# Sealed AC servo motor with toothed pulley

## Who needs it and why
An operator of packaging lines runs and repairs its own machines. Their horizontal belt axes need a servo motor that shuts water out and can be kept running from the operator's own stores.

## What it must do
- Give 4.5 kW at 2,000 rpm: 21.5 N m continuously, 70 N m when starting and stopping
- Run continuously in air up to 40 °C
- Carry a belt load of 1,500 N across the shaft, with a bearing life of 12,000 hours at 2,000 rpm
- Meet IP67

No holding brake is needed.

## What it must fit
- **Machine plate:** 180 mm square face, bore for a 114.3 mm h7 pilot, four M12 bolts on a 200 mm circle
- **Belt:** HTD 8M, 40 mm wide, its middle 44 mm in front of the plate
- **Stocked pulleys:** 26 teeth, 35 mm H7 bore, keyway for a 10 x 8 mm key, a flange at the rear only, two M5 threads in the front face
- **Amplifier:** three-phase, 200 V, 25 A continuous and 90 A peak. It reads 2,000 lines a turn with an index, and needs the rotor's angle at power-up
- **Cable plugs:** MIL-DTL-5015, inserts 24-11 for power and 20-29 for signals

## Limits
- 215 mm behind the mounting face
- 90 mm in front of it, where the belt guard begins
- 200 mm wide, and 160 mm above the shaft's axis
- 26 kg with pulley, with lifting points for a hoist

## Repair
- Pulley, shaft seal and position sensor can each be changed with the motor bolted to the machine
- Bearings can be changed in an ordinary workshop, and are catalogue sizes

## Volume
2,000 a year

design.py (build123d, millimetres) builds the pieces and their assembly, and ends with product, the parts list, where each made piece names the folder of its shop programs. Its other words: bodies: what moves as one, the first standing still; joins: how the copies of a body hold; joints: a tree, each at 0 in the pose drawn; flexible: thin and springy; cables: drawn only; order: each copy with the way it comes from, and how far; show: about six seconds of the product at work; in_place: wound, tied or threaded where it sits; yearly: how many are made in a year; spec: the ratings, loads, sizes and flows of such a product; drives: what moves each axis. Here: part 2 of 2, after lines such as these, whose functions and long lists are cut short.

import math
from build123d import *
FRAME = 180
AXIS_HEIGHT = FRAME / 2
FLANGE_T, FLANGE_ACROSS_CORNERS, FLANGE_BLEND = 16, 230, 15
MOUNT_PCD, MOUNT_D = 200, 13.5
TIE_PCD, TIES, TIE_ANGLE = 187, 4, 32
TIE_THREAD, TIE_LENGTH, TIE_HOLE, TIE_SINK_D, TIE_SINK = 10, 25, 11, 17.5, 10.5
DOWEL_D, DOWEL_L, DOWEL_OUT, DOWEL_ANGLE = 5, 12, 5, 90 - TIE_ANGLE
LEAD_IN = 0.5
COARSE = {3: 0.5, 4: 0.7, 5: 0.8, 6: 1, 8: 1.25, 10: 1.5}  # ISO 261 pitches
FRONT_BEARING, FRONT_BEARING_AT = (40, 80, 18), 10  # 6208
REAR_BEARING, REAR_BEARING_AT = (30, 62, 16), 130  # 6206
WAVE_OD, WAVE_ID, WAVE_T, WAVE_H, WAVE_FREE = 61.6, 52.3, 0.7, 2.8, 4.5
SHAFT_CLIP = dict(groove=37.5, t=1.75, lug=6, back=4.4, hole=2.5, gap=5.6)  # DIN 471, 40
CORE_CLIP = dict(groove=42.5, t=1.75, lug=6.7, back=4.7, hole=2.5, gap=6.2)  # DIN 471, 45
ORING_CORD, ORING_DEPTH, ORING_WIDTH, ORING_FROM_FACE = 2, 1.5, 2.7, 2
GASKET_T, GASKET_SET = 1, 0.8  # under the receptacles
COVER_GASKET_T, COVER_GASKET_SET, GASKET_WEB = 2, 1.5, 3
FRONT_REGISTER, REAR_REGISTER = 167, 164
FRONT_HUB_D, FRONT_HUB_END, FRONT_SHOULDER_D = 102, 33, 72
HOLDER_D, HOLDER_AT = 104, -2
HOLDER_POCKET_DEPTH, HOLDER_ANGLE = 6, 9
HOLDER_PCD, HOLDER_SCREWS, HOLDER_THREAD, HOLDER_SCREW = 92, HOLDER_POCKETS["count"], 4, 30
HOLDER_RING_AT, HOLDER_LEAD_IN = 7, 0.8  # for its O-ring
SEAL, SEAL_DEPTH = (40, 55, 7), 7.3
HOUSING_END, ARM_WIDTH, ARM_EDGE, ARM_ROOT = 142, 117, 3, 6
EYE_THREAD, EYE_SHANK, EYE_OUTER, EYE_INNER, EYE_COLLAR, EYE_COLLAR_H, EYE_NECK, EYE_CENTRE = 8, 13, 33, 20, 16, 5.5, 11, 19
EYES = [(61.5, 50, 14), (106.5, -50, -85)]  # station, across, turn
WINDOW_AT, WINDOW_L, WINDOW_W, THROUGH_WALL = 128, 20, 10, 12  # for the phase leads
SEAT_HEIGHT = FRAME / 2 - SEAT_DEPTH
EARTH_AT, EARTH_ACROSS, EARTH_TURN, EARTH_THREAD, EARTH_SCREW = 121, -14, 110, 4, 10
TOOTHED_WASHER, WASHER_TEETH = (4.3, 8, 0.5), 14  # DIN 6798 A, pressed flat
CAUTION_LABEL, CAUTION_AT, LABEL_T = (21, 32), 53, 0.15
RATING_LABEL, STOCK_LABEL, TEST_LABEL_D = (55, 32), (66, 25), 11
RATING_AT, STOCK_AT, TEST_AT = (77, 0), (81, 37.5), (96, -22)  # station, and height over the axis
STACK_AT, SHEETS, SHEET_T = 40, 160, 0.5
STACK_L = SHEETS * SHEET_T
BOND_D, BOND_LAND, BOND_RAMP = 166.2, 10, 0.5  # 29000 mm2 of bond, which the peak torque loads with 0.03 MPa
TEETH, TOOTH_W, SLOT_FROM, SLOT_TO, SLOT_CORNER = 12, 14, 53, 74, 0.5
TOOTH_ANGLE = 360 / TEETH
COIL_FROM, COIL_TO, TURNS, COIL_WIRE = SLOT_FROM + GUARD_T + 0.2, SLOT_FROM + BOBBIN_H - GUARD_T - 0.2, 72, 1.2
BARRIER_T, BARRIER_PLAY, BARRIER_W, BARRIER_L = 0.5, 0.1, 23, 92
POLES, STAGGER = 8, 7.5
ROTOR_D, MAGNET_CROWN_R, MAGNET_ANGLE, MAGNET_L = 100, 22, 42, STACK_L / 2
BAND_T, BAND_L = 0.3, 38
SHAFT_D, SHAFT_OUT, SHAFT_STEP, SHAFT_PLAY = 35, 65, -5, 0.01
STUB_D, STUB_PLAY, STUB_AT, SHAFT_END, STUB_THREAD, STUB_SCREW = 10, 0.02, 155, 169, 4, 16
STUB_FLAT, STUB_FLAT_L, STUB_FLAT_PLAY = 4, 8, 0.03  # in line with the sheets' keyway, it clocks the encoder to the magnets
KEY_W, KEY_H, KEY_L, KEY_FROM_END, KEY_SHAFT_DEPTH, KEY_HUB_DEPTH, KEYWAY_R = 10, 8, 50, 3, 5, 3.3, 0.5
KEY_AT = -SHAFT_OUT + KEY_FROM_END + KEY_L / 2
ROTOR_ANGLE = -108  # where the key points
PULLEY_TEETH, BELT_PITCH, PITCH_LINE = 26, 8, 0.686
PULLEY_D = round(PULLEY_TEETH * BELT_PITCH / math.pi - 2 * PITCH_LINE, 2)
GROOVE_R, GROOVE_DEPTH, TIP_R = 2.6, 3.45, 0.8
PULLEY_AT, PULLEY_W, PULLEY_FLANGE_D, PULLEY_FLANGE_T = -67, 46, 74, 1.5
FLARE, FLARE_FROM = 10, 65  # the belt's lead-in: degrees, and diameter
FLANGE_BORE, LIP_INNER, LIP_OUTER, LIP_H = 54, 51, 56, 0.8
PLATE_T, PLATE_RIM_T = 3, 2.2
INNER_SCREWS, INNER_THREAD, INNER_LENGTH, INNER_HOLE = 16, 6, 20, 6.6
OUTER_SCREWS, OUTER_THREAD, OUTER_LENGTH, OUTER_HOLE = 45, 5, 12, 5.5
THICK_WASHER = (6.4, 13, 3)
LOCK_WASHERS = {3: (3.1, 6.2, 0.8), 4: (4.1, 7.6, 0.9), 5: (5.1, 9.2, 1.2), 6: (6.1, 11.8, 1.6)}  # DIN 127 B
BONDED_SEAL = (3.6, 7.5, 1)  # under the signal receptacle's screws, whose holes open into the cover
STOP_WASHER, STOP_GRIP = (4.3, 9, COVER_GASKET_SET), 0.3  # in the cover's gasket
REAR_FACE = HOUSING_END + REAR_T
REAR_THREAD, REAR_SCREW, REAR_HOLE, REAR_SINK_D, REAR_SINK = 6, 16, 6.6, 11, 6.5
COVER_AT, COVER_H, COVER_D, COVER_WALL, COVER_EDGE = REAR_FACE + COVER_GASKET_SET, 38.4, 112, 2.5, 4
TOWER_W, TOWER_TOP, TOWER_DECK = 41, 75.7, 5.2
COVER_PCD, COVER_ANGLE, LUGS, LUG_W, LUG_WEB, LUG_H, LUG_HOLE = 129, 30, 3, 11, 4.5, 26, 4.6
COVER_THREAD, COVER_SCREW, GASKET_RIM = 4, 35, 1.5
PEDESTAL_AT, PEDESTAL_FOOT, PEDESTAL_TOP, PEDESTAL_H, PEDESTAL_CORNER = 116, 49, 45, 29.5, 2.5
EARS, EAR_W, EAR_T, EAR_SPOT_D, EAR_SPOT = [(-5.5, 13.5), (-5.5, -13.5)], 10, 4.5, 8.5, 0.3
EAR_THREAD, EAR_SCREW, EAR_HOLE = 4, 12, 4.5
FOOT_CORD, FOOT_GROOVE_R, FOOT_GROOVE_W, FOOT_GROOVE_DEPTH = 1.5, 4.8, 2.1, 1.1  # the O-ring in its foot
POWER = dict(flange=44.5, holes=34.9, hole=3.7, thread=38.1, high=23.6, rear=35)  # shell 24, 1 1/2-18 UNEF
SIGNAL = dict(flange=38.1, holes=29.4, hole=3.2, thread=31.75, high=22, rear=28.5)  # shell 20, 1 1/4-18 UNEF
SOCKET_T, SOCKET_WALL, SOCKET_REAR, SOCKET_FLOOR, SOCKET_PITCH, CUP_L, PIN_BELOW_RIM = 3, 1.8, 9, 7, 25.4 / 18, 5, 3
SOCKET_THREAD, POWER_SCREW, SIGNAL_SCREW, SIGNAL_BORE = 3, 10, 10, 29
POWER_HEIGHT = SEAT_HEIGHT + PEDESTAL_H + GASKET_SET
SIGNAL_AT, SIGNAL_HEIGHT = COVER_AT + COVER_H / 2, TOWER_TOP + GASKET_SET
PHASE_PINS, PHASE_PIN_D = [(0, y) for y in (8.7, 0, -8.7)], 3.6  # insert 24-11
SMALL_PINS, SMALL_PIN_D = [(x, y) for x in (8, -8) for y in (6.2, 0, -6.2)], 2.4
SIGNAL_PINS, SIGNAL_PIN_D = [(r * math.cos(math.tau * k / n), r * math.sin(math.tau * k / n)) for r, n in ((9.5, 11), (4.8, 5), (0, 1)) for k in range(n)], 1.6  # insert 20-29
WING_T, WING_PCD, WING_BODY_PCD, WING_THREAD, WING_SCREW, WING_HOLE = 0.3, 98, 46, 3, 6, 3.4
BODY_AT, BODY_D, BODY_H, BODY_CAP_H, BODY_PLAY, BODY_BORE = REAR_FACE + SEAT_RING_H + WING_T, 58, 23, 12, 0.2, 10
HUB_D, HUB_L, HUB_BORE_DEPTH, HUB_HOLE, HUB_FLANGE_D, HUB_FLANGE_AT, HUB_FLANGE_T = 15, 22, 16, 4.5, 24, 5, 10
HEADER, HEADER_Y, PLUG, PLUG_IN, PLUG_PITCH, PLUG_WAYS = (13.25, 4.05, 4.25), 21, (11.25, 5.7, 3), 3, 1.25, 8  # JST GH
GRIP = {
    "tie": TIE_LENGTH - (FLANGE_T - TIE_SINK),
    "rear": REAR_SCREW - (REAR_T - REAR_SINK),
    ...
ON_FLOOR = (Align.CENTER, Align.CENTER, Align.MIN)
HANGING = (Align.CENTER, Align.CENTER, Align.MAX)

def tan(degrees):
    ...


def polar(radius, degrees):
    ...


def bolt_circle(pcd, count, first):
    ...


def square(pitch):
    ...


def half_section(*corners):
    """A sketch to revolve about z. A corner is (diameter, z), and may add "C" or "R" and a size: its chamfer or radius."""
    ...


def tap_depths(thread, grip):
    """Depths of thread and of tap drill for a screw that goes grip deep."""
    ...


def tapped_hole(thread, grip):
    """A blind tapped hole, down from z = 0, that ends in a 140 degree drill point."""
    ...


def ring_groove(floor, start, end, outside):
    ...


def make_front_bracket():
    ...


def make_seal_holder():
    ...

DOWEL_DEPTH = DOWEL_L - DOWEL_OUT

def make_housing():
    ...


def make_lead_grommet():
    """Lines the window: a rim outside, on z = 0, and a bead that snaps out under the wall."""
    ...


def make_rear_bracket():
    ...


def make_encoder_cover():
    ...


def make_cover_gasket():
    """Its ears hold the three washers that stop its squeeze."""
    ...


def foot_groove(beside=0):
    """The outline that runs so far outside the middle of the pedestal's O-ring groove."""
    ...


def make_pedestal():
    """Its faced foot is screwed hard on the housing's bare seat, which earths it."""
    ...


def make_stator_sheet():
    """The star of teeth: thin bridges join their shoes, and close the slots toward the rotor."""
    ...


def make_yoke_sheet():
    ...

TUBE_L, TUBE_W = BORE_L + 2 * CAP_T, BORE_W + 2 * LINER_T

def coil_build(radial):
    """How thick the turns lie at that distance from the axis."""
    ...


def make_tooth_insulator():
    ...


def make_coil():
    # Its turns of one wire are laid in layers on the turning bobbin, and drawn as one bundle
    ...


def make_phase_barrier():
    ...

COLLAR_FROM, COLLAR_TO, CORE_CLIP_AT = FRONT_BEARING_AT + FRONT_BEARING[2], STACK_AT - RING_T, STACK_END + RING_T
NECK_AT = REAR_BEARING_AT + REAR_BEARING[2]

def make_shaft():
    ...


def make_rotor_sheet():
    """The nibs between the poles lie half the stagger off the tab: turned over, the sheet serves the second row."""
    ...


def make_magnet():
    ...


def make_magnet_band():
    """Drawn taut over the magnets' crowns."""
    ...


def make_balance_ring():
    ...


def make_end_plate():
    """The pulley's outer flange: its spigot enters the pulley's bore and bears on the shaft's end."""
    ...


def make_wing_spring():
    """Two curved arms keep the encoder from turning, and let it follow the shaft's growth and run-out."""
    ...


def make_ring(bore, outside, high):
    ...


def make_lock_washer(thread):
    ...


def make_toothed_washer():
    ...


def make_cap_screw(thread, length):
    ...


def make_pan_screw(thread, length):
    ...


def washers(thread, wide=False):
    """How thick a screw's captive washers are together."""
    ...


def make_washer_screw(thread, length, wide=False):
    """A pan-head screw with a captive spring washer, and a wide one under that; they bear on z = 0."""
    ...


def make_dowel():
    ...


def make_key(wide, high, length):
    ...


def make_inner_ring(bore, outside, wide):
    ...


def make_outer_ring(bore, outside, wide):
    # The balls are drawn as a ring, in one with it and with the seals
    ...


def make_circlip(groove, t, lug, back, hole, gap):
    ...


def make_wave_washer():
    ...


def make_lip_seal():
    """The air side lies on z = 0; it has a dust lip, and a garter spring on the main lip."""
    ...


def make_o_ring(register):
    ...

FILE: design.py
def make_foot_o_ring():
    """As it lies in the pedestal's groove."""
    with BuildPart() as ring:
        path = foot_groove().wire()
        with BuildSketch(Plane(path @ 0, z_dir=path % 0)):
            Circle(FOOT_CORD / 2)
        sweep(path=path)
    return ring.part


def pulley_outline():
    with BuildSketch() as teeth:
        with Locations(Rot(0, 0, 180 / PULLEY_TEETH)):
            Circle(PULLEY_D / 2)
        with PolarLocations(PULLEY_D / 2 - GROOVE_DEPTH + GROOVE_R, PULLEY_TEETH, 180 / PULLEY_TEETH):
            Circle(GROOVE_R, mode=Mode.SUBTRACT)
        fillet(teeth.vertices(), TIP_R)
    return teeth.sketch


def make_pulley():
    """Its lip is rolled over the inner flange."""
    long = PULLEY_W + PULLEY_FLANGE_T
    with BuildPart() as pulley:
        extrude(pulley_outline(), PULLEY_W)
        Cylinder(FLANGE_BORE / 2, long, align=ON_FLOOR)
        revolve(half_section((LIP_INNER, long), (LIP_OUTER, long), (LIP_OUTER, long + LIP_H), (LIP_INNER, long + LIP_H)), Axis.Z)
        revolve(half_section((0, 0), (SHAFT_D + 2 * LEAD_IN, 0), (SHAFT_D, LEAD_IN), (SHAFT_D, long - LEAD_IN), (SHAFT_D + 2 * LEAD_IN, long), (0, long)), Axis.Z, mode=Mode.SUBTRACT)
        Box(SHAFT_D / 2 + KEY_HUB_DEPTH, KEY_W, long, align=(Align.MIN, Align.CENTER, Align.MIN), mode=Mode.SUBTRACT)
        with Locations(*[Location((x, y, 0), (180, 0, 0)) for x, y in bolt_circle(OUTER_SCREWS, 2, 90)]):
            add(tapped_hole(OUTER_THREAD, GRIP["outer"]), mode=Mode.SUBTRACT)
    return pulley.part


def make_pulley_flange():
    """Outside the teeth it flares away from the belt."""
    face = [(FLANGE_BORE, 0), (FLARE_FROM, 0), (PULLEY_FLANGE_D, (PULLEY_FLANGE_D - FLARE_FROM) / 2 * tan(FLARE), "R", 0.4)]
    with BuildPart() as flange:
        revolve(half_section(*face, *[(d, z + PULLEY_FLANGE_T) for d, z, *_ in face[::-1]]), Axis.Z)
    return flange.part


def hub_outside(play=0):
    """Corners of the encoder's hub, from its front end."""
    start, end = HUB_FLANGE_AT - play / 2, HUB_FLANGE_AT + HUB_FLANGE_T + play / 2
    return [(HUB_D + play, 0), (HUB_D + play, start), (HUB_FLANGE_D + play, start), (HUB_FLANGE_D + play, end), (HUB_D + play, end), (HUB_D + play, HUB_L + play / 2)]


def make_encoder_hub():
    """The encoder's turning part. The flat deep in its bore stands at the index and at the commutation track U's edge."""
    # Its two bearings are drawn as one collar, and the disc is left out
    with BuildPart() as hub:
        revolve(half_section(*hub_outside(), (HUB_HOLE, HUB_L), (HUB_HOLE, HUB_BORE_DEPTH), (STUB_D, HUB_BORE_DEPTH), (STUB_D, 0, "C", LEAD_IN)), Axis.Z)
        flat, start = STUB_FLAT + STUB_FLAT_PLAY, SHAFT_END - STUB_FLAT_L + 1 - STUB_AT
        with BuildSketch(Plane.XZ):
            Polygon((flat, start + 1), (flat + 1, start), (flat + 1, HUB_BORE_DEPTH), (flat, HUB_BORE_DEPTH), align=None)
        extrude(amount=STUB_D / 2 - 1, both=True)
    return hub.part


def make_encoder_body():
    """The encoder's standing part: a base and a cap, which hold the optics and the board."""
    seam, room = BODY_H - BODY_CAP_H, [(d, max(z + STUB_AT - BODY_AT, 0)) for d, z in hub_outside(BODY_PLAY)]
    with BuildPart() as body:
        revolve(half_section((BODY_D, 0, "C", LEAD_IN), (BODY_D, BODY_H, "R", 1.5), (BODY_BORE, BODY_H), (BODY_BORE, room[-1][1]), *room[::-1]), Axis.Z)
        add(ring_groove(BODY_D - 1, seam - LEAD_IN, seam, BODY_D), mode=Mode.SUBTRACT)
        with Locations(*[Location((x, y, 0), (180, 0, 0)) for x, y in bolt_circle(WING_BODY_PCD, 2, 90)]):
            add(tapped_hole(WING_THREAD, GRIP["wing"]), mode=Mode.SUBTRACT)
    return body.part


def make_eye_bolt():
    """Its collar flows into the ring."""
    wire, inside = (EYE_OUTER - EYE_INNER) / 2, EYE_CENTRE - EYE_INNER / 2
    with BuildPart() as bolt:
        revolve(half_section((0, -EYE_SHANK), (EYE_THREAD, -EYE_SHANK, "C", 0.75), (EYE_THREAD, 0), (EYE_COLLAR, 0), (EYE_COLLAR, EYE_COLLAR_H, "R", 3), (EYE_NECK, inside - 0.3, "R", 2), (0, inside - 0.3)), Axis.Z)
        with Locations(Location((0, 0, EYE_CENTRE), (90, 0, 90))):
            Torus(EYE_OUTER / 2 - wire / 2, wire / 2)
    return bolt.part


def make_receptacle(pins, flange, holes, hole, thread, high, rear):
    """The flange's underside lies on z = 0. pins: (places, diameter) of each size of contact."""
    # The insulating insert is drawn in one with the shell, and the coupling thread as rings
    mouth, root = thread - 2 * SOCKET_WALL, thread - 1.1 * SOCKET_PITCH
    ridges = [c for k in range(int((high - SOCKET_FLOOR) / SOCKET_PITCH)) for c in ((root, SOCKET_FLOOR + (k - 0.5) * SOCKET_PITCH), (thread, SOCKET_FLOOR + k * SOCKET_PITCH))]
    with BuildPart() as shell:
        with BuildSketch():
            RectangleRounded(flange, flange, (flange - holes) / 2 - 1)
            with Locations(*square(holes)):
                Circle(hole / 2, mode=Mode.SUBTRACT)
        extrude(amount=SOCKET_T)
        revolve(half_section((0, -SOCKET_REAR), (rear, -SOCKET_REAR, "C", LEAD_IN), (rear, SOCKET_T), (root, SOCKET_T), *ridges, (root, high - 1.5), (root, high), (mouth, high), (mouth, SOCKET_FLOOR), (0, SOCKET_FLOOR)), Axis.Z)
        with Locations((-mouth / 2, 0, SOCKET_FLOOR)):
            Box(2, 2.4, high - SOCKET_FLOOR - 2, align=ON_FLOOR)  # the key for the plug
        for places, d in pins:
            with Locations(*places):
                Hole(d / 2, high)
    return shell.part


def make_contact(d, high):
    """A pin with its solder cup."""
    tip, end = high - PIN_BELOW_RIM, -SOCKET_REAR - CUP_L
    with BuildPart() as pin:
        revolve(half_section((0, tip), (d, tip, "R", 0.45 * d), (d, -SOCKET_REAR), (1.5 * d, -SOCKET_REAR), (1.5 * d, end), (1.2 * d, end), (1.2 * d, end + CUP_L - 1), (0, end + CUP_L - 1)), Axis.Z)
    return pin.part


def make_receptacle_gasket(flange, holes, hole, rear, **_):
    with BuildPart() as gasket:
        with BuildSketch():
            RectangleRounded(flange, flange, 2.5)
            Circle(rear / 2 + 0.25, mode=Mode.SUBTRACT)
            with Locations(*square(holes)):
                Circle(hole / 2, mode=Mode.SUBTRACT)
        extrude(amount=GASKET_T)
    return gasket.part


LUG_PALM, LUG_T, LUG_TUBE, LUG_END, LUG_BARREL = 8, 1.7, 4.8, 14, 7  # bare ring terminal for M4


def make_earth_terminal():
    with BuildPart() as lug:
        with BuildSketch():
            Circle(LUG_PALM / 2)
            Rectangle(LUG_END - LUG_BARREL + 1, LUG_TUBE - 1.4, align=(Align.MIN, Align.CENTER))
            Circle((EARTH_THREAD + 0.3) / 2, mode=Mode.SUBTRACT)
        extrude(amount=LUG_T)
        with Locations(Location((LUG_END, 0, LUG_TUBE / 2 + 0.05), (0, 90, 0))):
            Cylinder(LUG_TUBE / 2, LUG_BARREL, align=HANGING)
            Cylinder(LUG_TUBE / 2 - 0.8, LUG_BARREL - 1.5, align=HANGING, mode=Mode.SUBTRACT)
    return lug.part


def make_board_socket():
    with BuildPart() as socket:
        Box(*HEADER, align=ON_FLOOR)
        with Locations((0, HEADER[1] / 2, HEADER[2] / 2)):
            Box(PLUG[0], 2 * PLUG_IN, PLUG[2], mode=Mode.SUBTRACT)
        with Locations((0, HEADER[1] / 2, HEADER[2])):
            Box(3, 2 * PLUG_IN, 2, mode=Mode.SUBTRACT)  # the keyway
    return socket.part


def make_encoder_plug():
    with BuildPart() as plug:
        Box(*PLUG, align=(Align.CENTER, Align.MIN, Align.CENTER))
        Box(3, PLUG[1], HEADER[2] / 2, align=(Align.CENTER, Align.MIN, Align.MIN))  # key and latch
    return plug.part


def make_label(size):
    with BuildPart() as label:
        with BuildSketch():
            RectangleRounded(*size, 1)
        extrude(amount=LABEL_T)
    return label.part


def make_test_label():
    with BuildPart() as label:
        Cylinder(TEST_LABEL_D / 2, LABEL_T, align=ON_FLOOR)
    return label.part


# Places
MOTOR = Plane((0, 0, AXIS_HEIGHT), x_dir=(0, 1, 0), z_dir=(1, 0, 0)).location
GASKET_SINK, COVER_GASKET_SINK = (GASKET_T - GASKET_SET) / 2, (COVER_GASKET_T - COVER_GASKET_SET) / 2
ROWS = ((STACK_AT, STAGGER / 2), (STACK_AT + MAGNET_L, -STAGGER / 2))
PLATE_AT, LUG_HEIGHT = PULLEY_AT - PLATE_T, SEAT_HEIGHT + TOOTHED_WASHER[2]
PLUG_Y, PLUG_AT = HEADER_Y + HEADER[1] / 2 - PLUG_IN, BODY_AT + BODY_H + HEADER[2] / 2


def on_axis(station, angle=0, radius=0, over=False):
    """z runs to the rear, or to the front if the piece is turned over."""
    return MOTOR * Rot(0, 0, angle) * Pos(radius, 0, station) * Rot(180 * over, 0, 0)


def on_circle(station, pcd, count, first, over=False):
    return [on_axis(station, first + 360 * k / count, pcd / 2, over) for k in range(count)]


def on_top(station, height, places=((0, 0),), turn=0):
    return [Location((station + x, y, AXIS_HEIGHT + height), (0, 0, turn)) for x, y in places]


def on_side(station, height):
    return Location((station, FRAME / 2, AXIS_HEIGHT + height), (-90, 0, 0))


if __name__ == "__main__":
    stator_sheet, yoke_sheet, rotor_sheet = make_stator_sheet(), make_yoke_sheet(), make_rotor_sheet()
    insulator, coil, barrier = make_tooth_insulator(), make_coil(), make_phase_barrier()
    on_teeth = [place * Rot(0, 90, 0) for place in on_circle(STACK_AT + STACK_L / 2, 2 * SLOT_FROM, TEETH, 0)]
    magnet, band, balance_ring, dowel, eye_bolt = make_magnet(), make_magnet_band(), make_balance_ring(), make_dowel(), make_eye_bolt()
    phase_pin, small_pin, signal_pin = make_contact(PHASE_PIN_D, POWER["high"]), make_contact(SMALL_PIN_D, POWER["high"]), make_contact(SIGNAL_PIN_D, SIGNAL["high"])
    tie_screw, rear_screw = make_cap_screw(TIE_THREAD, TIE_LENGTH), make_cap_screw(REAR_THREAD, REAR_SCREW)
    holder_screw, cover_screw = make_cap_screw(HOLDER_THREAD, HOLDER_SCREW), make_cap_screw(COVER_THREAD, COVER_SCREW)
    inner_screw, outer_screw = make_cap_screw(INNER_THREAD, INNER_LENGTH), make_cap_screw(OUTER_THREAD, OUTER_LENGTH)
    power_screw, signal_screw = make_washer_screw(SOCKET_THREAD, POWER_SCREW, True), make_pan_screw(SOCKET_THREAD, SIGNAL_SCREW)
    wing_screw, ear_screw = make_pan_screw(WING_THREAD, WING_SCREW), make_washer_screw(EAR_THREAD, EAR_SCREW)
    stop_washer, thick_washer, bonded_seal = make_ring(*STOP_WASHER), make_ring(*THICK_WASHER), make_ring(*BONDED_SEAL)
    inner_lock, outer_lock, small_lock = make_lock_washer(INNER_THREAD), make_lock_washer(OUTER_THREAD), make_lock_washer(4)
    small_locks = [*on_circle(FRONT_HUB_END, HOLDER_PCD, HOLDER_SCREWS, HOLDER_ANGLE), *on_circle(COVER_AT + LUG_H, COVER_PCD, LUGS, COVER_ANGLE), on_axis(STUB_AT + HUB_L)]
    o_ring_from_face, earth, screw_row = ORING_FROM_FACE + ORING_WIDTH / 2, [(0, EARTH_ACROSS)], ROTOR_ANGLE + 90
    assembly = Compound(children=[
        on_axis(FLANGE_T) * make_housing(),  # Housing-1
        on_axis(0) * make_front_bracket(),  # Front bracket-1
        on_axis(HOLDER_AT, HOLDER_ANGLE) * make_seal_holder(),  # Seal holder-1
        on_axis(HOUSING_END) * make_rear_bracket(),  # Rear bracket-1
        on_axis(COVER_AT) * make_encoder_cover(),  # Encoder cover-1
        on_axis(REAR_FACE - COVER_GASKET_SINK) * make_cover_gasket(),  # Cover gasket-1
        *[place * stop_washer for place in on_circle(REAR_FACE, COVER_PCD, LUGS, COVER_ANGLE)],  # Stop washer
        *[on_axis(STACK_AT + k * SHEET_T) * stator_sheet for k in range(SHEETS)],  # Stator sheet
        *[on_axis(STACK_AT + k * SHEET_T) * yoke_sheet for k in range(SHEETS)],  # Yoke sheet
        *[place * insulator for place in on_teeth],  # Tooth insulator
        *[place * coil for place in on_teeth],  # Coil
        *[place * Location((0, BARRIER_T / 2, 0), (90, 0, 0)) * barrier for place in on_circle(STACK_AT + STACK_L / 2, 2 * SLOT_FROM + BARRIER_W, TEETH, TOOTH_ANGLE / 2)],  # Phase barrier
        on_axis(0, ROTOR_ANGLE) * make_shaft(),  # Shaft-1
        *[on_axis(STACK_AT + (k + (k >= SHEETS / 2)) * SHEET_T, ROTOR_ANGLE, over=k >= SHEETS / 2) * rotor_sheet for k in range(SHEETS)],  # Rotor sheet
        *[place * magnet for station, turn in ROWS for place in on_circle(station, 0, POLES, ROTOR_ANGLE + turn)],  # Magnet
        *[on_axis(station + (MAGNET_L - BAND_L) / 2, ROTOR_ANGLE + turn) * band for station, turn in ROWS],  # Magnet band
        *[on_axis(station, ROTOR_ANGLE, over=True) * balance_ring for station in (STACK_AT, CORE_CLIP_AT)],  # Balance ring
        on_axis(CORE_CLIP_AT, ROTOR_ANGLE) * make_circlip(**CORE_CLIP),  # Core circlip-1
        on_axis(FRONT_BEARING_AT) * make_inner_ring(*FRONT_BEARING),  # Front bearing inner ring-1
        on_axis(FRONT_BEARING_AT) * make_outer_ring(*FRONT_BEARING),  # Front bearing outer ring-1
        on_axis(REAR_BEARING_AT) * make_inner_ring(*REAR_BEARING),  # Rear bearing inner ring-1
        on_axis(REAR_BEARING_AT) * make_outer_ring(*REAR_BEARING),  # Rear bearing outer ring-1
        on_axis(FRONT_BEARING_AT - SHAFT_CLIP["t"]) * make_circlip(**SHAFT_CLIP),  # Shaft circlip-1
        on_axis(NECK_AT) * make_wave_washer(),  # Wave washer-1
        on_axis(HOLDER_AT + SEAL_DEPTH - SEAL[2]) * make_lip_seal(),  # Lip seal-1
        on_axis(HOLDER_AT + HOLDER_RING_AT + ORING_WIDTH / 2) * make_o_ring(HOLDER_D),  # Holder O-ring-1
        on_axis(FLANGE_T + o_ring_from_face) * make_o_ring(FRONT_REGISTER),  # Front O-ring-1
        on_axis(HOUSING_END - o_ring_from_face) * make_o_ring(REAR_REGISTER),  # Rear O-ring-1
        *[on_axis(station, DOWEL_ANGLE, TIE_PCD / 2) * dowel for station in (FLANGE_T - DOWEL_OUT, HOUSING_END - DOWEL_DEPTH)],  # Dowel
        on_top(WINDOW_AT, SEAT_HEIGHT)[0] * make_lead_grommet(),  # Lead grommet-1
        *[place * tie_screw for place in on_circle(TIE_SINK, TIE_PCD, TIES, TIE_ANGLE, True)],  # Flange screw
        *[place * rear_screw for place in on_circle(REAR_FACE - REAR_SINK, TIE_PCD, TIES, TIE_ANGLE)],  # Rear screw
        *[place * small_lock for place in small_locks],  # Lock washer M4
        *[place * holder_screw for place in on_circle(FRONT_HUB_END + washers(HOLDER_THREAD), HOLDER_PCD, HOLDER_SCREWS, HOLDER_ANGLE)],  # Holder screw
        *[place * cover_screw for place in on_circle(COVER_AT + LUG_H + washers(COVER_THREAD), COVER_PCD, LUGS, COVER_ANGLE)],  # Cover screw
        on_axis(KEY_AT, ROTOR_ANGLE, SHAFT_D / 2 - KEY_SHAFT_DEPTH) * Rot(0, 90, 0) * make_key(KEY_W, KEY_H, KEY_L),  # Key-1
        on_axis(PULLEY_AT, ROTOR_ANGLE) * make_pulley(),  # Pulley-1
        on_axis(PULLEY_AT + PULLEY_W) * make_pulley_flange(),  # Pulley flange-1
        on_axis(PLATE_AT, ROTOR_ANGLE) * make_end_plate(),  # End plate-1
        *[place * thick_washer for place in on_circle(PLATE_AT, INNER_SCREWS, 2, screw_row, True)],  # Thick washer
        *[place * inner_lock for place in on_circle(PLATE_AT - THICK_WASHER[2], INNER_SCREWS, 2, screw_row, True)],  # Lock washer M6
        *[place * inner_screw for place in on_circle(PLATE_AT - THICK_WASHER[2] - washers(INNER_THREAD), INNER_SCREWS, 2, screw_row, True)],  # Shaft end screw
        *[place * outer_lock for place in on_circle(PLATE_AT, OUTER_SCREWS, 2, screw_row, True)],  # Lock washer M5
        *[place * outer_screw for place in on_circle(PLATE_AT - washers(OUTER_THREAD), OUTER_SCREWS, 2, screw_row, True)],  # Pulley screw
        on_axis(BODY_AT) * make_encoder_body(),  # Encoder body-1
        on_axis(STUB_AT, ROTOR_ANGLE) * make_encoder_hub(),  # Encoder hub-1
        on_axis(BODY_AT + BODY_H) * Pos(0, HEADER_Y) * make_board_socket(),  # Board socket-1
        on_axis(PLUG_AT) * Pos(0, PLUG_Y) * make_encoder_plug(),  # Encoder plug-1
        on_axis(BODY_AT - WING_T) * make_wing_spring(),  # Wing spring-1
        *[place * wing_screw for place in on_circle(BODY_AT - WING_T, WING_BODY_PCD, 2, 90, True) + on_circle(BODY_AT, WING_PCD, 2, 0)],  # Wing screw
        on_axis(STUB_AT + HUB_L + washers(STUB_THREAD)) * make_cap_screw(STUB_THREAD, STUB_SCREW),  # Centre bolt-1
        on_top(PEDESTAL_AT, SEAT_HEIGHT)[0] * make_pedestal(),  # Pedestal-1
        on_top(PEDESTAL_AT, SEAT_HEIGHT + FOOT_GROOVE_DEPTH / 2)[0] * make_foot_o_ring(),  # Pedestal O-ring-1
        *[place * ear_screw for place in on_top(PEDESTAL_AT, SEAT_HEIGHT + EAR_T - EAR_SPOT, EARS)],  # Pedestal screw
        on_top(PEDESTAL_AT, POWER_HEIGHT - GASKET_SET - GASKET_SINK)[0] * make_receptacle_gasket(**POWER),  # Power gasket-1
        on_top(PEDESTAL_AT, POWER_HEIGHT)[0] * make_receptacle([(PHASE_PINS, PHASE_PIN_D), (SMALL_PINS, SMALL_PIN_D)], **POWER),  # Power receptacle-1
        *[place * phase_pin for place in on_top(PEDESTAL_AT, POWER_HEIGHT, PHASE_PINS)],  # Phase contact
        *[place * small_pin for place in on_top(PEDESTAL_AT, POWER_HEIGHT, SMALL_PINS)],  # Earth and spare contact
        *[place * power_screw for place in on_top(PEDESTAL_AT, POWER_HEIGHT + SOCKET_T, square(POWER["holes"]))],  # Power receptacle screw
        on_top(SIGNAL_AT, TOWER_TOP - GASKET_SINK)[0] * make_receptacle_gasket(**SIGNAL),  # Signal gasket-1
        on_top(SIGNAL_AT, SIGNAL_HEIGHT)[0] * make_receptacle([(SIGNAL_PINS, SIGNAL_PIN_D)], **SIGNAL),  # Signal receptacle-1
        *[place * signal_pin for place in on_top(SIGNAL_AT, SIGNAL_HEIGHT, SIGNAL_PINS)],  # Signal contact
        *[place * bonded_seal for place in on_top(SIGNAL_AT, SIGNAL_HEIGHT + SOCKET_T, square(SIGNAL["holes"]))],  # Bonded seal
        *[place * signal_screw for place in on_top(SIGNAL_AT, SIGNAL_HEIGHT + SOCKET_T + BONDED_SEAL[2], square(SIGNAL["holes"]))],  # Signal receptacle screw
        on_top(EARTH_AT, SEAT_HEIGHT, earth)[0] * make_toothed_washer(),  # Earth washer-1
        on_top(EARTH_AT, LUG_HEIGHT, earth, EARTH_TURN)[0] * make_earth_terminal(),  # Earth terminal-1
        on_top(EARTH_AT, LUG_HEIGHT + LUG_T, earth)[0] * make_washer_screw(EARTH_THREAD, EARTH_SCREW),  # Earth screw-1
        *[on_top(station, FRAME / 2, [(0, across)], turn)[0] * eye_bolt for station, across, turn in EYES],  # Eye bolt
        on_top(CAUTION_AT, FRAME / 2)[0] * make_label(CAUTION_LABEL),  # Caution label-1
        on_side(*RATING_AT) * make_label(RATING_LABEL),  # Rating label-1
        on_side(*STOCK_AT) * make_label(STOCK_LABEL),  # Stock label-1
        on_side(*TEST_AT) * make_test_label(),  # Test label-1
    ])


def copies(name, last, first=1):
    return [f"{name}-{k}" for k in range(first, last + 1)]


def spot(radius, angle, station):
    across, up = polar(radius, angle)
    return [station, across, AXIS_HEIGHT + up]


def radial(angle):
    return [0, *polar(1, angle)]


FORE, AFT, UP = [-1, 0, 0], [1, 0, 0], [0, 0, 1]
LEAD_D, JUMPER_D, WIRE_D = 2.6, 3, 0.8
PHASE_ANGLES, PHASE_COLOURS = (60, 90, 120), ("red", "white", "black")
JUMPER_RADII, STAR_RADIUS = (58.5, 61.7, 64.9), 68.1
# Every lead has 80 mm or more above the seat, and lies looped in the pedestal: the receptacle lifts 45 mm clear of the rim to be soldered.
# Places along each, from the middle of the pedestal's seat, and the pin that it ends on
PHASE_LOOPS = [
    ([(11.5, 31.5, -18.5), (10.5, 5.5, -9.5), (6, -11, 10), (-16.5, -3, 15.5), (-10.5, 15, 19), (3, 14, 7), (5.5, 1, 3.5)], PHASE_PINS[2]),
    ([(13, 0, -7.5), (13, 7.5, 6.5), (-1.5, 13.5, 19), (-14, 11.5, 14.5), (-17, 8.5, 8.5), (-14.5, 4.5, 3), (-8, 1, 1.5), (-2, -0.5, 5.5)], PHASE_PINS[1]),
    ([(12, -30, -16), (13, -4.5, -8), (13, -5, 10.5), (-1, -16.5, 17), (-14.5, -10.5, 10.5), (-15, -2, 5.5), (-6, 6.5, 6)], PHASE_PINS[0]),
]
EARTH_LOOP = ([(1, 12.5, 9.5), (15, 10.5, 18), (14, -10, 16.5), (5, -14, 10), (-5, -2.5, 5)], SMALL_PINS[3])
SIGNAL_BEND, SIGNAL_LOOP_AT = 4, BODY_D / 2 + 3
PAIR_COLOURS = ("red", "black", "blue", "brown", "green", "purple", "white", "yellow")


def jumper(radius, start, end, colour):
    """A copper wire of 2 mm in a glass sleeve, over the rear coil ends from one coil to another; it is laced down and varnished."""
    lying = STACK_AT + (STACK_L + TUBE_L) / 2 + coil_build(radius) + JUMPER_D / 2
    steps = 4 if end - start > TOOTH_ANGLE else 2
    angles = [start + 2 + (end - start - 4) * k / steps for k in range(steps + 1)]
    return {"d": JUMPER_D, "finish": f"{colour} plastic", "through": [["frame", spot(radius, a, lying + (0 < k < steps) * steps / 2), radial(a + 90)] for k, a in enumerate(angles)]}


def lead(start, way, loop, pin, colour):
    """Along its loop, and up into its solder cup."""
    seat = Vector(PEDESTAL_AT, 0, AXIS_HEIGHT + SEAT_HEIGHT)
    places = [Vector(start), *[seat + place for place in loop], seat + (*pin, POWER_HEIGHT - SEAT_HEIGHT - SOCKET_REAR - CUP_L)]
    chords = [(b - a).normalized() for a, b in zip(places, places[1:])]
    ways = [way, *[a + b for a, b in zip(chords, chords[1:])], UP]
    return {"d": LEAD_D, "finish": f"{colour} plastic", "through": [["frame", list(place), list(way)] for place, way in zip(places, ways)]}


def phase_lead(angle, loop, colour):
    """From a top coil's start, out of the notch in its insulator's guard and through the grommet."""
    side = (90 - angle) / TOOTH_ANGLE
    return lead(spot(COIL_TO + LEAD_D / 2, angle, WINDOW_AT), radial(angle + 55 * side), *loop, colour)


def earth_lead():
    x, y = polar(1, EARTH_TURN)
    return lead((EARTH_AT + LUG_END * x, EARTH_ACROSS + LUG_END * y, AXIS_HEIGHT + LUG_HEIGHT + LUG_TUBE / 2), [x, y, 0], *EARTH_LOOP, "green")


def signal_wire(way, pin, colour):
    """Folded over the encoder, so that the cover comes off far enough to pull the plug."""
    across, fore, aft = (way - (PLUG_WAYS - 1) / 2) * PLUG_PITCH, BODY_AT + SIGNAL_BEND + 2, PLUG_AT + 1
    low, middle, high, last = (SIGNAL_LOOP_AT + k * SIGNAL_BEND for k in range(4))
    fold = [
        (PLUG_AT, PLUG_Y + PLUG[1], UP), (PLUG_AT - SIGNAL_BEND, low, FORE), (fore, low, FORE), (fore - SIGNAL_BEND, middle, UP),
        (fore, high, AFT), (aft, high, AFT), (aft + SIGNAL_BEND, last, UP),
    ]
    cup = [SIGNAL_AT + pin[0], pin[1], AXIS_HEIGHT + SIGNAL_HEIGHT - SOCKET_REAR - CUP_L]
    return {"d": WIRE_D, "finish": f"{colour} plastic", "through": [*[["frame", [station, across, AXIS_HEIGHT + height], heading] for station, height, heading in fold], ["frame", cup, UP]]}


def put(names, way, travel):
    return {"put": [names] if isinstance(names, str) else names, "from": way, "travel": travel}


def made(folder, material, finish):
    return {"folder": folder, "material": material, "finish": finish}


def bought(name, material, finish, grams, **more):
    return {"bought": name, "material": material, "finish": finish, "grams": grams, **more}


def cap_screw(thread, length):
    return {"bought": f"ISO4762 M{thread}x{length}", "finish": "blackened steel"}


def pan_screw(thread, length):
    return {"bought": f"ISO7045 M{thread}x{length}", "finish": "zinc steel"}


def washer_screw(thread, length, finish, grams, wide=False):
    shank = {"male": True, "d": thread, "pitch": COARSE[thread], "from": [0, 0, washers(thread, wide) - length], "to": [0, 0, 0]}
    return bought(f"pan-head screw M{thread}x{length} with captive spring {'and wide washers' if wide else 'washer'}, JIS B 1188", "steel", finish, grams, threads=[shank])


def tapped(thread, pcd, grip):
    """A bought unit's two tapped holes, which go in along z from its front face."""
    return [{"male": False, "d": thread, "pitch": COARSE[thread], "from": [x, y, 0], "to": [x, y, tap_depths(thread, grip)[0]]} for x, y in bolt_circle(pcd, 2, 90)]


def lock_washer(thread, grams):
    return bought("spring lock washer M{}, DIN 127 B, {} x {} x {}".format(thread, *LOCK_WASHERS[thread]), "spring steel", "dark steel", grams)


BLACK, RUBBER = "#26221f paint", "black rubber"
POWER_NAME = "box receptacle connector MS3102A24-11P, 9 pins, 46 A, 500 V"
SIGNAL_NAME = "box receptacle connector MS3102A20-29P, 17 pins"
FRONT_NAME, REAR_NAME = "ball bearing 6208-2RS, 40 x 80 x 18", "ball bearing 6206-2RS, 30 x 62 x 16"
PULLEY_NAME = f"timing pulley HTD 8M, {PULLEY_TEETH} teeth, 40 mm belt, one flange, finished bore {SHAFT_D} H7 with keyway, two M{OUTER_THREAD} in its side"
ENCODER_NAME = f"hollow-shaft optical servo encoder {BODY_D} mm, bore {STUB_D} with flat, 2000 lines, index and {POLES}-pole commutation, wire-saving RS-422, 5 V 0.2 A, to 105 C"
STATOR_SHEETS, YOKE_SHEETS, ROTOR_SHEETS = copies("Stator sheet", SHEETS), copies("Yoke sheet", SHEETS), copies("Rotor sheet", SHEETS)
LAND_SHEETS = round(BOND_LAND / SHEET_T)
POWER_UNIT = ["Power receptacle-1", *copies("Phase contact", 3), *copies("Earth and spare contact", 6)]
SIGNAL_UNIT = ["Signal receptacle-1", *copies("Signal contact", len(SIGNAL_PINS))]
SIDE_LABELS = ["Rating label-1", "Stock label-1", "Test label-1"]

product = {
    "name": "AC servo motor 4.5 kW with toothed pulley",
    "yearly": 2000,
    "pieces": {
        "Housing": made("housing", "aluminium 6063-T6", BLACK),
        "Lead grommet": made("lead_grommet", "silicone", "#b5523b rubber"),
        "Front bracket": made("front_bracket", "cast iron", "bright steel"),  # only its face is bare, its edge and back are painted black
        "Seal holder": made("seal_holder", "aluminium A356", "cast aluminium"),
        "Rear bracket": made("rear_bracket", "aluminium A356", BLACK),

        "Encoder cover": made("encoder_cover", "aluminium A380", BLACK),
        "Cover gasket": made("cover_gasket", "rubber NBR", RUBBER),
        "Pedestal": made("pedestal", "aluminium A380", BLACK),
        "Stator sheet": made("stator_sheet", "electrical steel M400-50A", "grey steel"),
        "Yoke sheet": made("yoke_sheet", "electrical steel M400-50A", "grey steel"),
        "Tooth insulator": made("tooth_insulator", "PPS-GF40", "#c9b48c plastic"),
        "Phase barrier": made("phase_barrier", "PET", "white plastic"),  # faced with aramid paper on both sides, for class F
        "Shaft": made("shaft", "steel C45", "bright steel"),
        "Rotor sheet": made("rotor_sheet", "electrical steel M400-50A", "grey steel"),
        "Balance ring": made("balance_ring", "stainless steel 304", "stainless steel"),
        "End plate": made("end_plate", "steel C45", "dark steel"),
        "Wing spring": {**made("wing_spring", "stainless spring steel 301", "stainless steel"), "flexible": True},
        "Pulley": bought(PULLEY_NAME, "steel C45", "nickel", 690, threads=tapped(OUTER_THREAD, OUTER_SCREWS, GRIP["outer"])),
        "Pulley flange": bought(PULLEY_NAME, "steel", "nickel", 24),
        "Encoder body": bought(ENCODER_NAME, "aluminium", "black anodised aluminium", 115, threads=tapped(WING_THREAD, WING_BODY_PCD, GRIP["wing"])),
        "Encoder hub": bought(ENCODER_NAME, "stainless steel", "stainless steel", 35),
        "Board socket": bought(ENCODER_NAME, "PA6", "#e6dfc8 plastic", 0.3),
        "Coil": bought(f"enamelled copper winding wire {COIL_WIRE} mm, class F, {TURNS} turns", "copper", "copper", 165),
        "Magnet": bought("arc magnet NdFeB N38SH, R43, 7 x 33 x 40, nickel-plated", "neodymium", "nickel", 55),
        "Magnet band": bought("glass-fibre banding tape 0.3 x 38, with epoxy", "glass fibre", "#c9b66b plastic", 7),
        "Front bearing inner ring": bought(FRONT_NAME, "bearing steel", "bright steel", 110),
        "Front bearing outer ring": bought(FRONT_NAME, "bearing steel", "bright steel", 260),
        "Rear bearing inner ring": bought(REAR_NAME, "bearing steel", "bright steel", 60),
        "Rear bearing outer ring": bought(REAR_NAME, "bearing steel", "bright steel", 140),
        "Shaft circlip": bought("shaft circlip DIN 471 40 x 1.75, groove 37.5 x 1.85", "spring steel", "blackened spring steel", 6),
        "Core circlip": bought("shaft circlip DIN 471 45 x 1.75, groove 42.5 x 1.85", "spring steel", "blackened spring steel", 7.5),
        "Wave washer": bought(f"wave spring washer for bearing 6206, {WAVE_OD} x {WAVE_ID} x {WAVE_T}, free height {WAVE_FREE}, 120 N at {WAVE_H}", "spring steel", "bright steel", 4.6),
        "Lip seal": bought("rotary shaft seal 40 x 55 x 7, type AS, fkm", "rubber FKM", RUBBER, 19),
        "Holder O-ring": {"bought": f"ORING {HOLDER_D - 2 * ORING_DEPTH:g}x{ORING_CORD}"},
        "Front O-ring": {"bought": f"ORING {FRONT_REGISTER - 2 * ORING_DEPTH:g}x{ORING_CORD}"},
        "Rear O-ring": {"bought": f"ORING {REAR_REGISTER - 2 * ORING_DEPTH:g}x{ORING_CORD}"},
        "Pedestal O-ring": bought(f"O-ring 52 x {FOOT_CORD}, NBR 70", "rubber NBR", RUBBER, 0.4),
        "Dowel": {"bought": f"ISO2338 {DOWEL_D}x{DOWEL_L}"},
        "Key": bought("parallel key DIN6885 A 10 x 8 x 50, steel C45", "steel C45", "bright steel", 30),
        # The flange, rear, signal receptacle and wing screws have a locking patch (DIN 267-27), which isn't drawn
        "Flange screw": cap_screw(TIE_THREAD, TIE_LENGTH),
        "Rear screw": cap_screw(REAR_THREAD, REAR_SCREW),
        "Holder screw": cap_screw(HOLDER_THREAD, HOLDER_SCREW),
        "Cover screw": cap_screw(COVER_THREAD, COVER_SCREW),
        "Centre bolt": cap_screw(STUB_THREAD, STUB_SCREW),
        "Shaft end screw": cap_screw(INNER_THREAD, INNER_LENGTH),
        "Pulley screw": cap_screw(OUTER_THREAD, OUTER_LENGTH),
        "Power receptacle screw": washer_screw(SOCKET_THREAD, POWER_SCREW, "dark steel", 1.4, True),
        "Signal receptacle screw": {**pan_screw(SOCKET_THREAD, SIGNAL_SCREW), "finish": "dark steel"},
        "Pedestal screw": washer_screw(EAR_THREAD, EAR_SCREW, "zinc steel", 2.2),
        "Earth screw": washer_screw(EARTH_THREAD, EARTH_SCREW, "zinc steel", 2),
        "Earth washer": bought("toothed lock washer M4, DIN 6798 A, {} x {} x {}".format(*TOOTHED_WASHER), "spring steel", "zinc steel", 0.13),
        "Wing screw": pan_screw(WING_THREAD, WING_SCREW),
        "Thick washer": bought("thick washer 6.4 x 13 x 3", "steel", "dark steel", 2.4),
        "Stop washer": bought("precision spacer washer {} x {} x {}, within 0.05".format(*STOP_WASHER), "steel", "zinc steel", 0.6),
        "Bonded seal": bought("bonded seal M3, {} x {} x {}, nitrile".format(*BONDED_SEAL), "steel", "dark steel", 0.2),  # its rubber lip isn't drawn
        "Lock washer M4": lock_washer(4, 0.18),
        "Lock washer M5": lock_washer(5, 0.36),
        "Lock washer M6": lock_washer(6, 0.86),
        "Eye bolt": bought("forged eye bolt M8, ring 33 x 20, 80 kg", "forged steel", "#3a3436 paint", 33, threads=[{"male": True, "d": EYE_THREAD, "pitch": COARSE[EYE_THREAD], "from": [0, 0, -EYE_SHANK], "to": [0, 0, 0]}]),
        "Power receptacle": bought(POWER_NAME, "aluminium", "#2b2926 paint", 48),
        "Phase contact": bought(POWER_NAME, "brass", "silver", 3.3),
        "Earth and spare contact": bought(POWER_NAME, "brass", "silver", 1.5),
        "Signal receptacle": bought(SIGNAL_NAME, "aluminium", "#2b2926 paint", 32),
        "Signal contact": bought(SIGNAL_NAME, "brass", "silver", 0.6),
        # These two have no stop: the torque on the screws sets their squeeze, as MIL-DTL-5015 has it.
        "Power gasket": bought("flange gasket for shell 24, 1 mm", "rubber", RUBBER, 1.2),
        "Signal gasket": bought("flange gasket for shell 20, 1 mm", "rubber", RUBBER, 1),
        "Earth terminal": bought("bare ring terminal 4 mm2, M4", "copper, tinned", "tin", 1.4),
        "Encoder plug": bought("keyed plug JST GH GHR-08V-S, 8 ways", "PBT", "white plastic", 0.2),
        "Caution label": bought("adhesive film label 21 x 32, printed with the hot-surface warning", "PET", "white plastic", 0.1),
        "Rating label": bought("adhesive film label 55 x 32", "PET", "white plastic", 0.3),
        "Stock label": bought("adhesive film label 66 x 25", "PET", "white plastic", 0.3),
        "Test label": bought("adhesive film label, round 11", "PET", "#cfe0b0 plastic", 0.02),
    },
    "bodies": {
        "frame": ["Housing-1"],
        "rotor": [
            "Shaft-1", *ROTOR_SHEETS, *copies("Magnet", 2 * POLES), *copies("Magnet band", 2), *copies("Balance ring", 2),
            "Front bearing inner ring-1", "Rear bearing inner ring-1", "Shaft circlip-1", "Core circlip-1",
            "Key-1", "Pulley-1", "Pulley flange-1", "End plate-1", *copies("Thick washer", 2), *copies("Lock washer M6", 2),
            *copies("Shaft end screw", 2), *copies("Lock washer M5", 2), *copies("Pulley screw", 2),
            "Encoder hub-1", "Lock washer M4-7", "Centre bolt-1",
        ],
    },
    "joins": [
        *[[a, b, "glue"] for a, b in zip(STATOR_SHEETS, STATOR_SHEETS[1:])],  # bonding varnish, baked under pressure in a fixture that sets the stack's length
        *[[a, b, "weld"] for a, b in zip(YOKE_SHEETS, YOKE_SHEETS[1:])],  # six seams down the stack's back
        *[[star, yoke, "press"] for star, yoke in zip(STATOR_SHEETS, YOKE_SHEETS)],  # twelve dovetails
        *[[sheet, "Housing-1", "press"] for sheet in YOKE_SHEETS[:LAND_SHEETS] + YOKE_SHEETS[-LAND_SHEETS:]],  # the two lands, shrunk on
        *[[sheet, "Housing-1", "glue"] for sheet in YOKE_SHEETS[LAND_SHEETS + 1:-LAND_SHEETS - 1]],  # hot-cured epoxy, class F, in the recess between them
        *[[f"Coil-{k}", f"Tooth insulator-{k}", "tie"] for k in range(1, TEETH + 1)],
        *[[f"Tooth insulator-{k}", STATOR_SHEETS[SHEETS // 2], "glue"] for k in range(1, TEETH + 1)],  # varnish, which holds it to every sheet
        *[[f"Phase barrier-{k}", f"Tooth insulator-{k}", "glue"] for k in range(1, TEETH + 1)],  # varnish
        *[[part, "Shaft-1", "press"] for part in (*ROTOR_SHEETS, *copies("Balance ring", 2), "Front bearing inner ring-1", "Rear bearing inner ring-1")],
        ["Key-1", "Shaft-1", "press"],  # tight in a P9 slot, drawn at its size
        *[[f"Magnet-{row * POLES + k}", ROTOR_SHEETS[SHEETS // 4 + row * SHEETS // 2], "glue"] for row in (0, 1) for k in range(1, POLES + 1)],  # 0.05 of epoxy, on all 80 sheets of its row
        *[[f"Magnet band-{row + 1}", f"Magnet-{row * POLES + k}", "glue"] for row in (0, 1) for k in range(1, POLES + 1)],
        ["Lip seal-1", "Seal holder-1", "press"],  # its rubber rim is sold 0.3 over the bore, and drawn squeezed
        ["Lead grommet-1", "Housing-1", "snap"],
        ["Shaft circlip-1", "Shaft-1", "snap"],
        ["Core circlip-1", "Shaft-1", "snap"],
        *[[dowel, "Housing-1", "press"] for dowel in copies("Dowel", 2)],  # m6 in a reamed hole, drawn at its size
        ["Encoder plug-1", "Board socket-1", "press"],  # it latches, and the latch's barb isn't drawn
        *[[label, "Housing-1", "glue"] for label in ("Caution label-1", *SIDE_LABELS)],
    ],
    "joints": [{"name": "shaft", "type": "hinge", "on": "frame", "moves": "rotor", "at": [0, 0, AXIS_HEIGHT], "axis": AFT}],
    "drives": [{"joint": "shaft", "by": [STATOR_SHEETS[SHEETS // 4], "Magnet-1"], "rated": 21.5, "peak": 70, "speed": 2000 * 6, "brake": False}],
    # Motor rail: three phases of 200 V class, 24.9 A rated, 35 A at stall and 83 A peak, from the amplifier in its cabinet, which has the breaker, the overload trip and the emergency stop.
    #   Power receptacle pins D, E, F -> ETFE leads of 3.1 mm2 -> four coils in parallel a phase -> star ring.
    #   Pin G -> earth lead of 3.1 mm2 -> ring terminal and toothed washer -> the housing's bare seat -> pedestal -> receptacle's screws.
    # Encoder rail: 5 V, 0.2 A from the same amplifier.
    #   Signal receptacle -> eight wires (5 V, 0 V and the pairs A, B, Z, which give U, V, W at power-up) -> keyed plug -> encoder.
    # There is no brake and no fan.
    "cables": [
        *[phase_lead(*phase) for phase in zip(PHASE_ANGLES, PHASE_LOOPS, PHASE_COLOURS)],
        *[jumper(radius, angle + 90 * k, angle + 90 * (k + 1), colour) for radius, angle, colour in zip(JUMPER_RADII, PHASE_ANGLES, PHASE_COLOURS) for k in range(3)],
        *[jumper(STAR_RADIUS, 90 + k * TOOTH_ANGLE, 90 + (k + 1) * TOOTH_ANGLE, "blue") for k in range(TEETH - 1)],
        earth_lead(),
        *[signal_wire(way, pin, colour) for way, (pin, colour) in enumerate(zip(sorted(SIGNAL_PINS[:3] + SIGNAL_PINS[9:13] + SIGNAL_PINS[15:16], key=lambda pin: pin[1]), PAIR_COLOURS))],
    ],
    "order": [
        *[{"group": f"coil {k}", "steps": [{"put": [f"Tooth insulator-{k}"]}, {"put": [f"Coil-{k}"], "in_place": "wound"}]} for k in range(1, TEETH + 1)],
        {"group": "yoke", "steps": [{"put": YOKE_SHEETS[:1]}, *[put(sheet, AFT, 5) for sheet in YOKE_SHEETS[1:]]]},
        {"group": "stator", "steps": [
            {"put": STATOR_SHEETS[:1]},
            *[put(sheet, AFT, 5) for sheet in STATOR_SHEETS[1:]],
            *[put(f"@coil {k + 1}", radial(k * TOOTH_ANGLE), 25) for k in range(TEETH)],
            put("@yoke", FORE, 95),
            put(copies("Phase barrier", TEETH), AFT, 105),
        ]},
        {"group": "holder", "steps": [{"put": ["Seal holder-1"]}, put("Holder O-ring-1", AFT, 10)]},
        {"group": "front end", "steps": [
            {"put": ["Front bracket-1"]},
            put(["Front bearing outer ring-1", "Front bearing inner ring-1"], FORE, 40),
            put("@holder", FORE, 20),
            put(copies("Lock washer M4", HOLDER_SCREWS), AFT, 5),
            put(copies("Holder screw", HOLDER_SCREWS), AFT, 35),
            put("Front O-ring-1", AFT, 20),
        ]},
        {"group": "runner", "steps": [
            {"put": ["Shaft-1"]},
            put("Balance ring-1", AFT, 140),
            *[put(sheet, AFT, 130) for sheet in ROTOR_SHEETS],  # they are counted to length, and pressed on as one pack
            put("Balance ring-2", AFT, 55),
            put("Core circlip-1", AFT, 50),
            *[put(f"Magnet-{row * POLES + k + 1}", radial(ROTOR_ANGLE + turn + 360 * k / POLES), 20) for row, (_, turn) in enumerate(ROWS) for k in range(POLES)],
            {"put": copies("Magnet band", 2), "in_place": "wound"},
            put(["Rear bearing inner ring-1", "Rear bearing outer ring-1"], AFT, 45),
            put("@front end", FORE, 110),
            put("Shaft circlip-1", FORE, 80),
            put("Lip seal-1", FORE, 75),
        ]},
        {"group": "rear end", "steps": [
            {"put": ["Rear bracket-1"]},
            put("Wave washer-1", FORE, 25),
            put("Rear O-ring-1", FORE, 15),
        ]},
        {"group": "encoder", "steps": [
            {"put": ["Encoder body-1", "Encoder hub-1", "Board socket-1"]},
            put("Wing spring-1", FORE, 8),
            put(copies("Wing screw", 2), FORE, 10),
        ]},
        {"group": "cover", "steps": [
            {"put": ["Encoder cover-1"]},
            put("Signal gasket-1", UP, 20),
            put(SIGNAL_UNIT, UP, 30),
            put(copies("Bonded seal", 4), UP, 25),
            put(copies("Signal receptacle screw", 4), UP, 35),
        ]},
        {"group": "pedestal", "steps": [{"put": ["Pedestal-1"]}, put("Pedestal O-ring-1", [0, 0, -1], 5)]},
        {"put": ["Housing-1"]},
        put("@stator", FORE, 125),  # into the hot housing, whose seat is coated with epoxy
        put("Lead grommet-1", UP, 15),
        put("Dowel-1", FORE, 12),
        put("Dowel-2", AFT, 12),
        put("@runner", FORE, 160),
        put(copies("Flange screw", TIES), FORE, 40),
        put("@rear end", AFT, 45),
        put(copies("Rear screw", TIES), AFT, 25),
        put("@encoder", AFT, 20),
        put("Lock washer M4-7", AFT, 10),
        put("Centre bolt-1", AFT, 25),
        put(copies("Wing screw", 4, 3), AFT, 30),  # direct current holds the rotor on a pole while the encoder is trimmed to its mark
        put("Cover gasket-1", AFT, 35),
        put(copies("Stop washer", LUGS), AFT, 35),
        put("Encoder plug-1", UP, 8),
        put("@cover", AFT, 35),
        put(copies("Lock washer M4", HOLDER_SCREWS + LUGS, HOLDER_SCREWS + 1), AFT, 15),
        put(copies("Cover screw", LUGS), AFT, 50),
        put("Earth washer-1", UP, 10),
        put("Earth terminal-1", UP, 10),
        put("Earth screw-1", UP, 15),
        put("@pedestal", UP, 15),
        put(copies("Pedestal screw", 2), UP, 45),
        put("Power gasket-1", UP, 10),
        put(POWER_UNIT, UP, 20),
        put(copies("Power receptacle screw", 4), UP, 35),
        put(copies("Eye bolt", 2), UP, 20),
        put("Caution label-1", UP, 10),
        put(SIDE_LABELS, [0, 1, 0], 10),
        put("Key-1", radial(ROTOR_ANGLE), 12),
        put(["Pulley-1", "Pulley flange-1"], FORE, 55),
        put("End plate-1", FORE, 10),
        put(copies("Thick washer", 2) + copies("Lock washer M5", 2), FORE, 10),
        put(copies("Lock washer M6", 2), FORE, 10),
        put(copies("Shaft end screw", 2) + copies("Pulley screw", 2), FORE, 25),
    ],
    "show": [
        {"move": {"shaft": 360}, "seconds": 1.5},
        {"move": {"shaft": 180}, "seconds": 1},
        {"move": {"shaft": 1080}, "seconds": 2, "steady": True},
        {"move": {"shaft": 0}, "seconds": 1.5},
    ],
    "spec": {
        "grams": 22900,  # an estimate: about 22 kg of motor and 0.9 kg of pulley
        "volts": 200,
        "watts": 4500,
        "ip": 67,
        "mates": [["Front bracket-1", f"PCD {MOUNT_PCD}"]],
        "loads": [{"on": "Pulley-1", "newtons": 1500, "way": [0, 0, -1], "at": [PULLEY_AT + PULLEY_W / 2, 0, AXIS_HEIGHT]}, {"joint": "shaft", "newton_metres": 70}],
    },
}
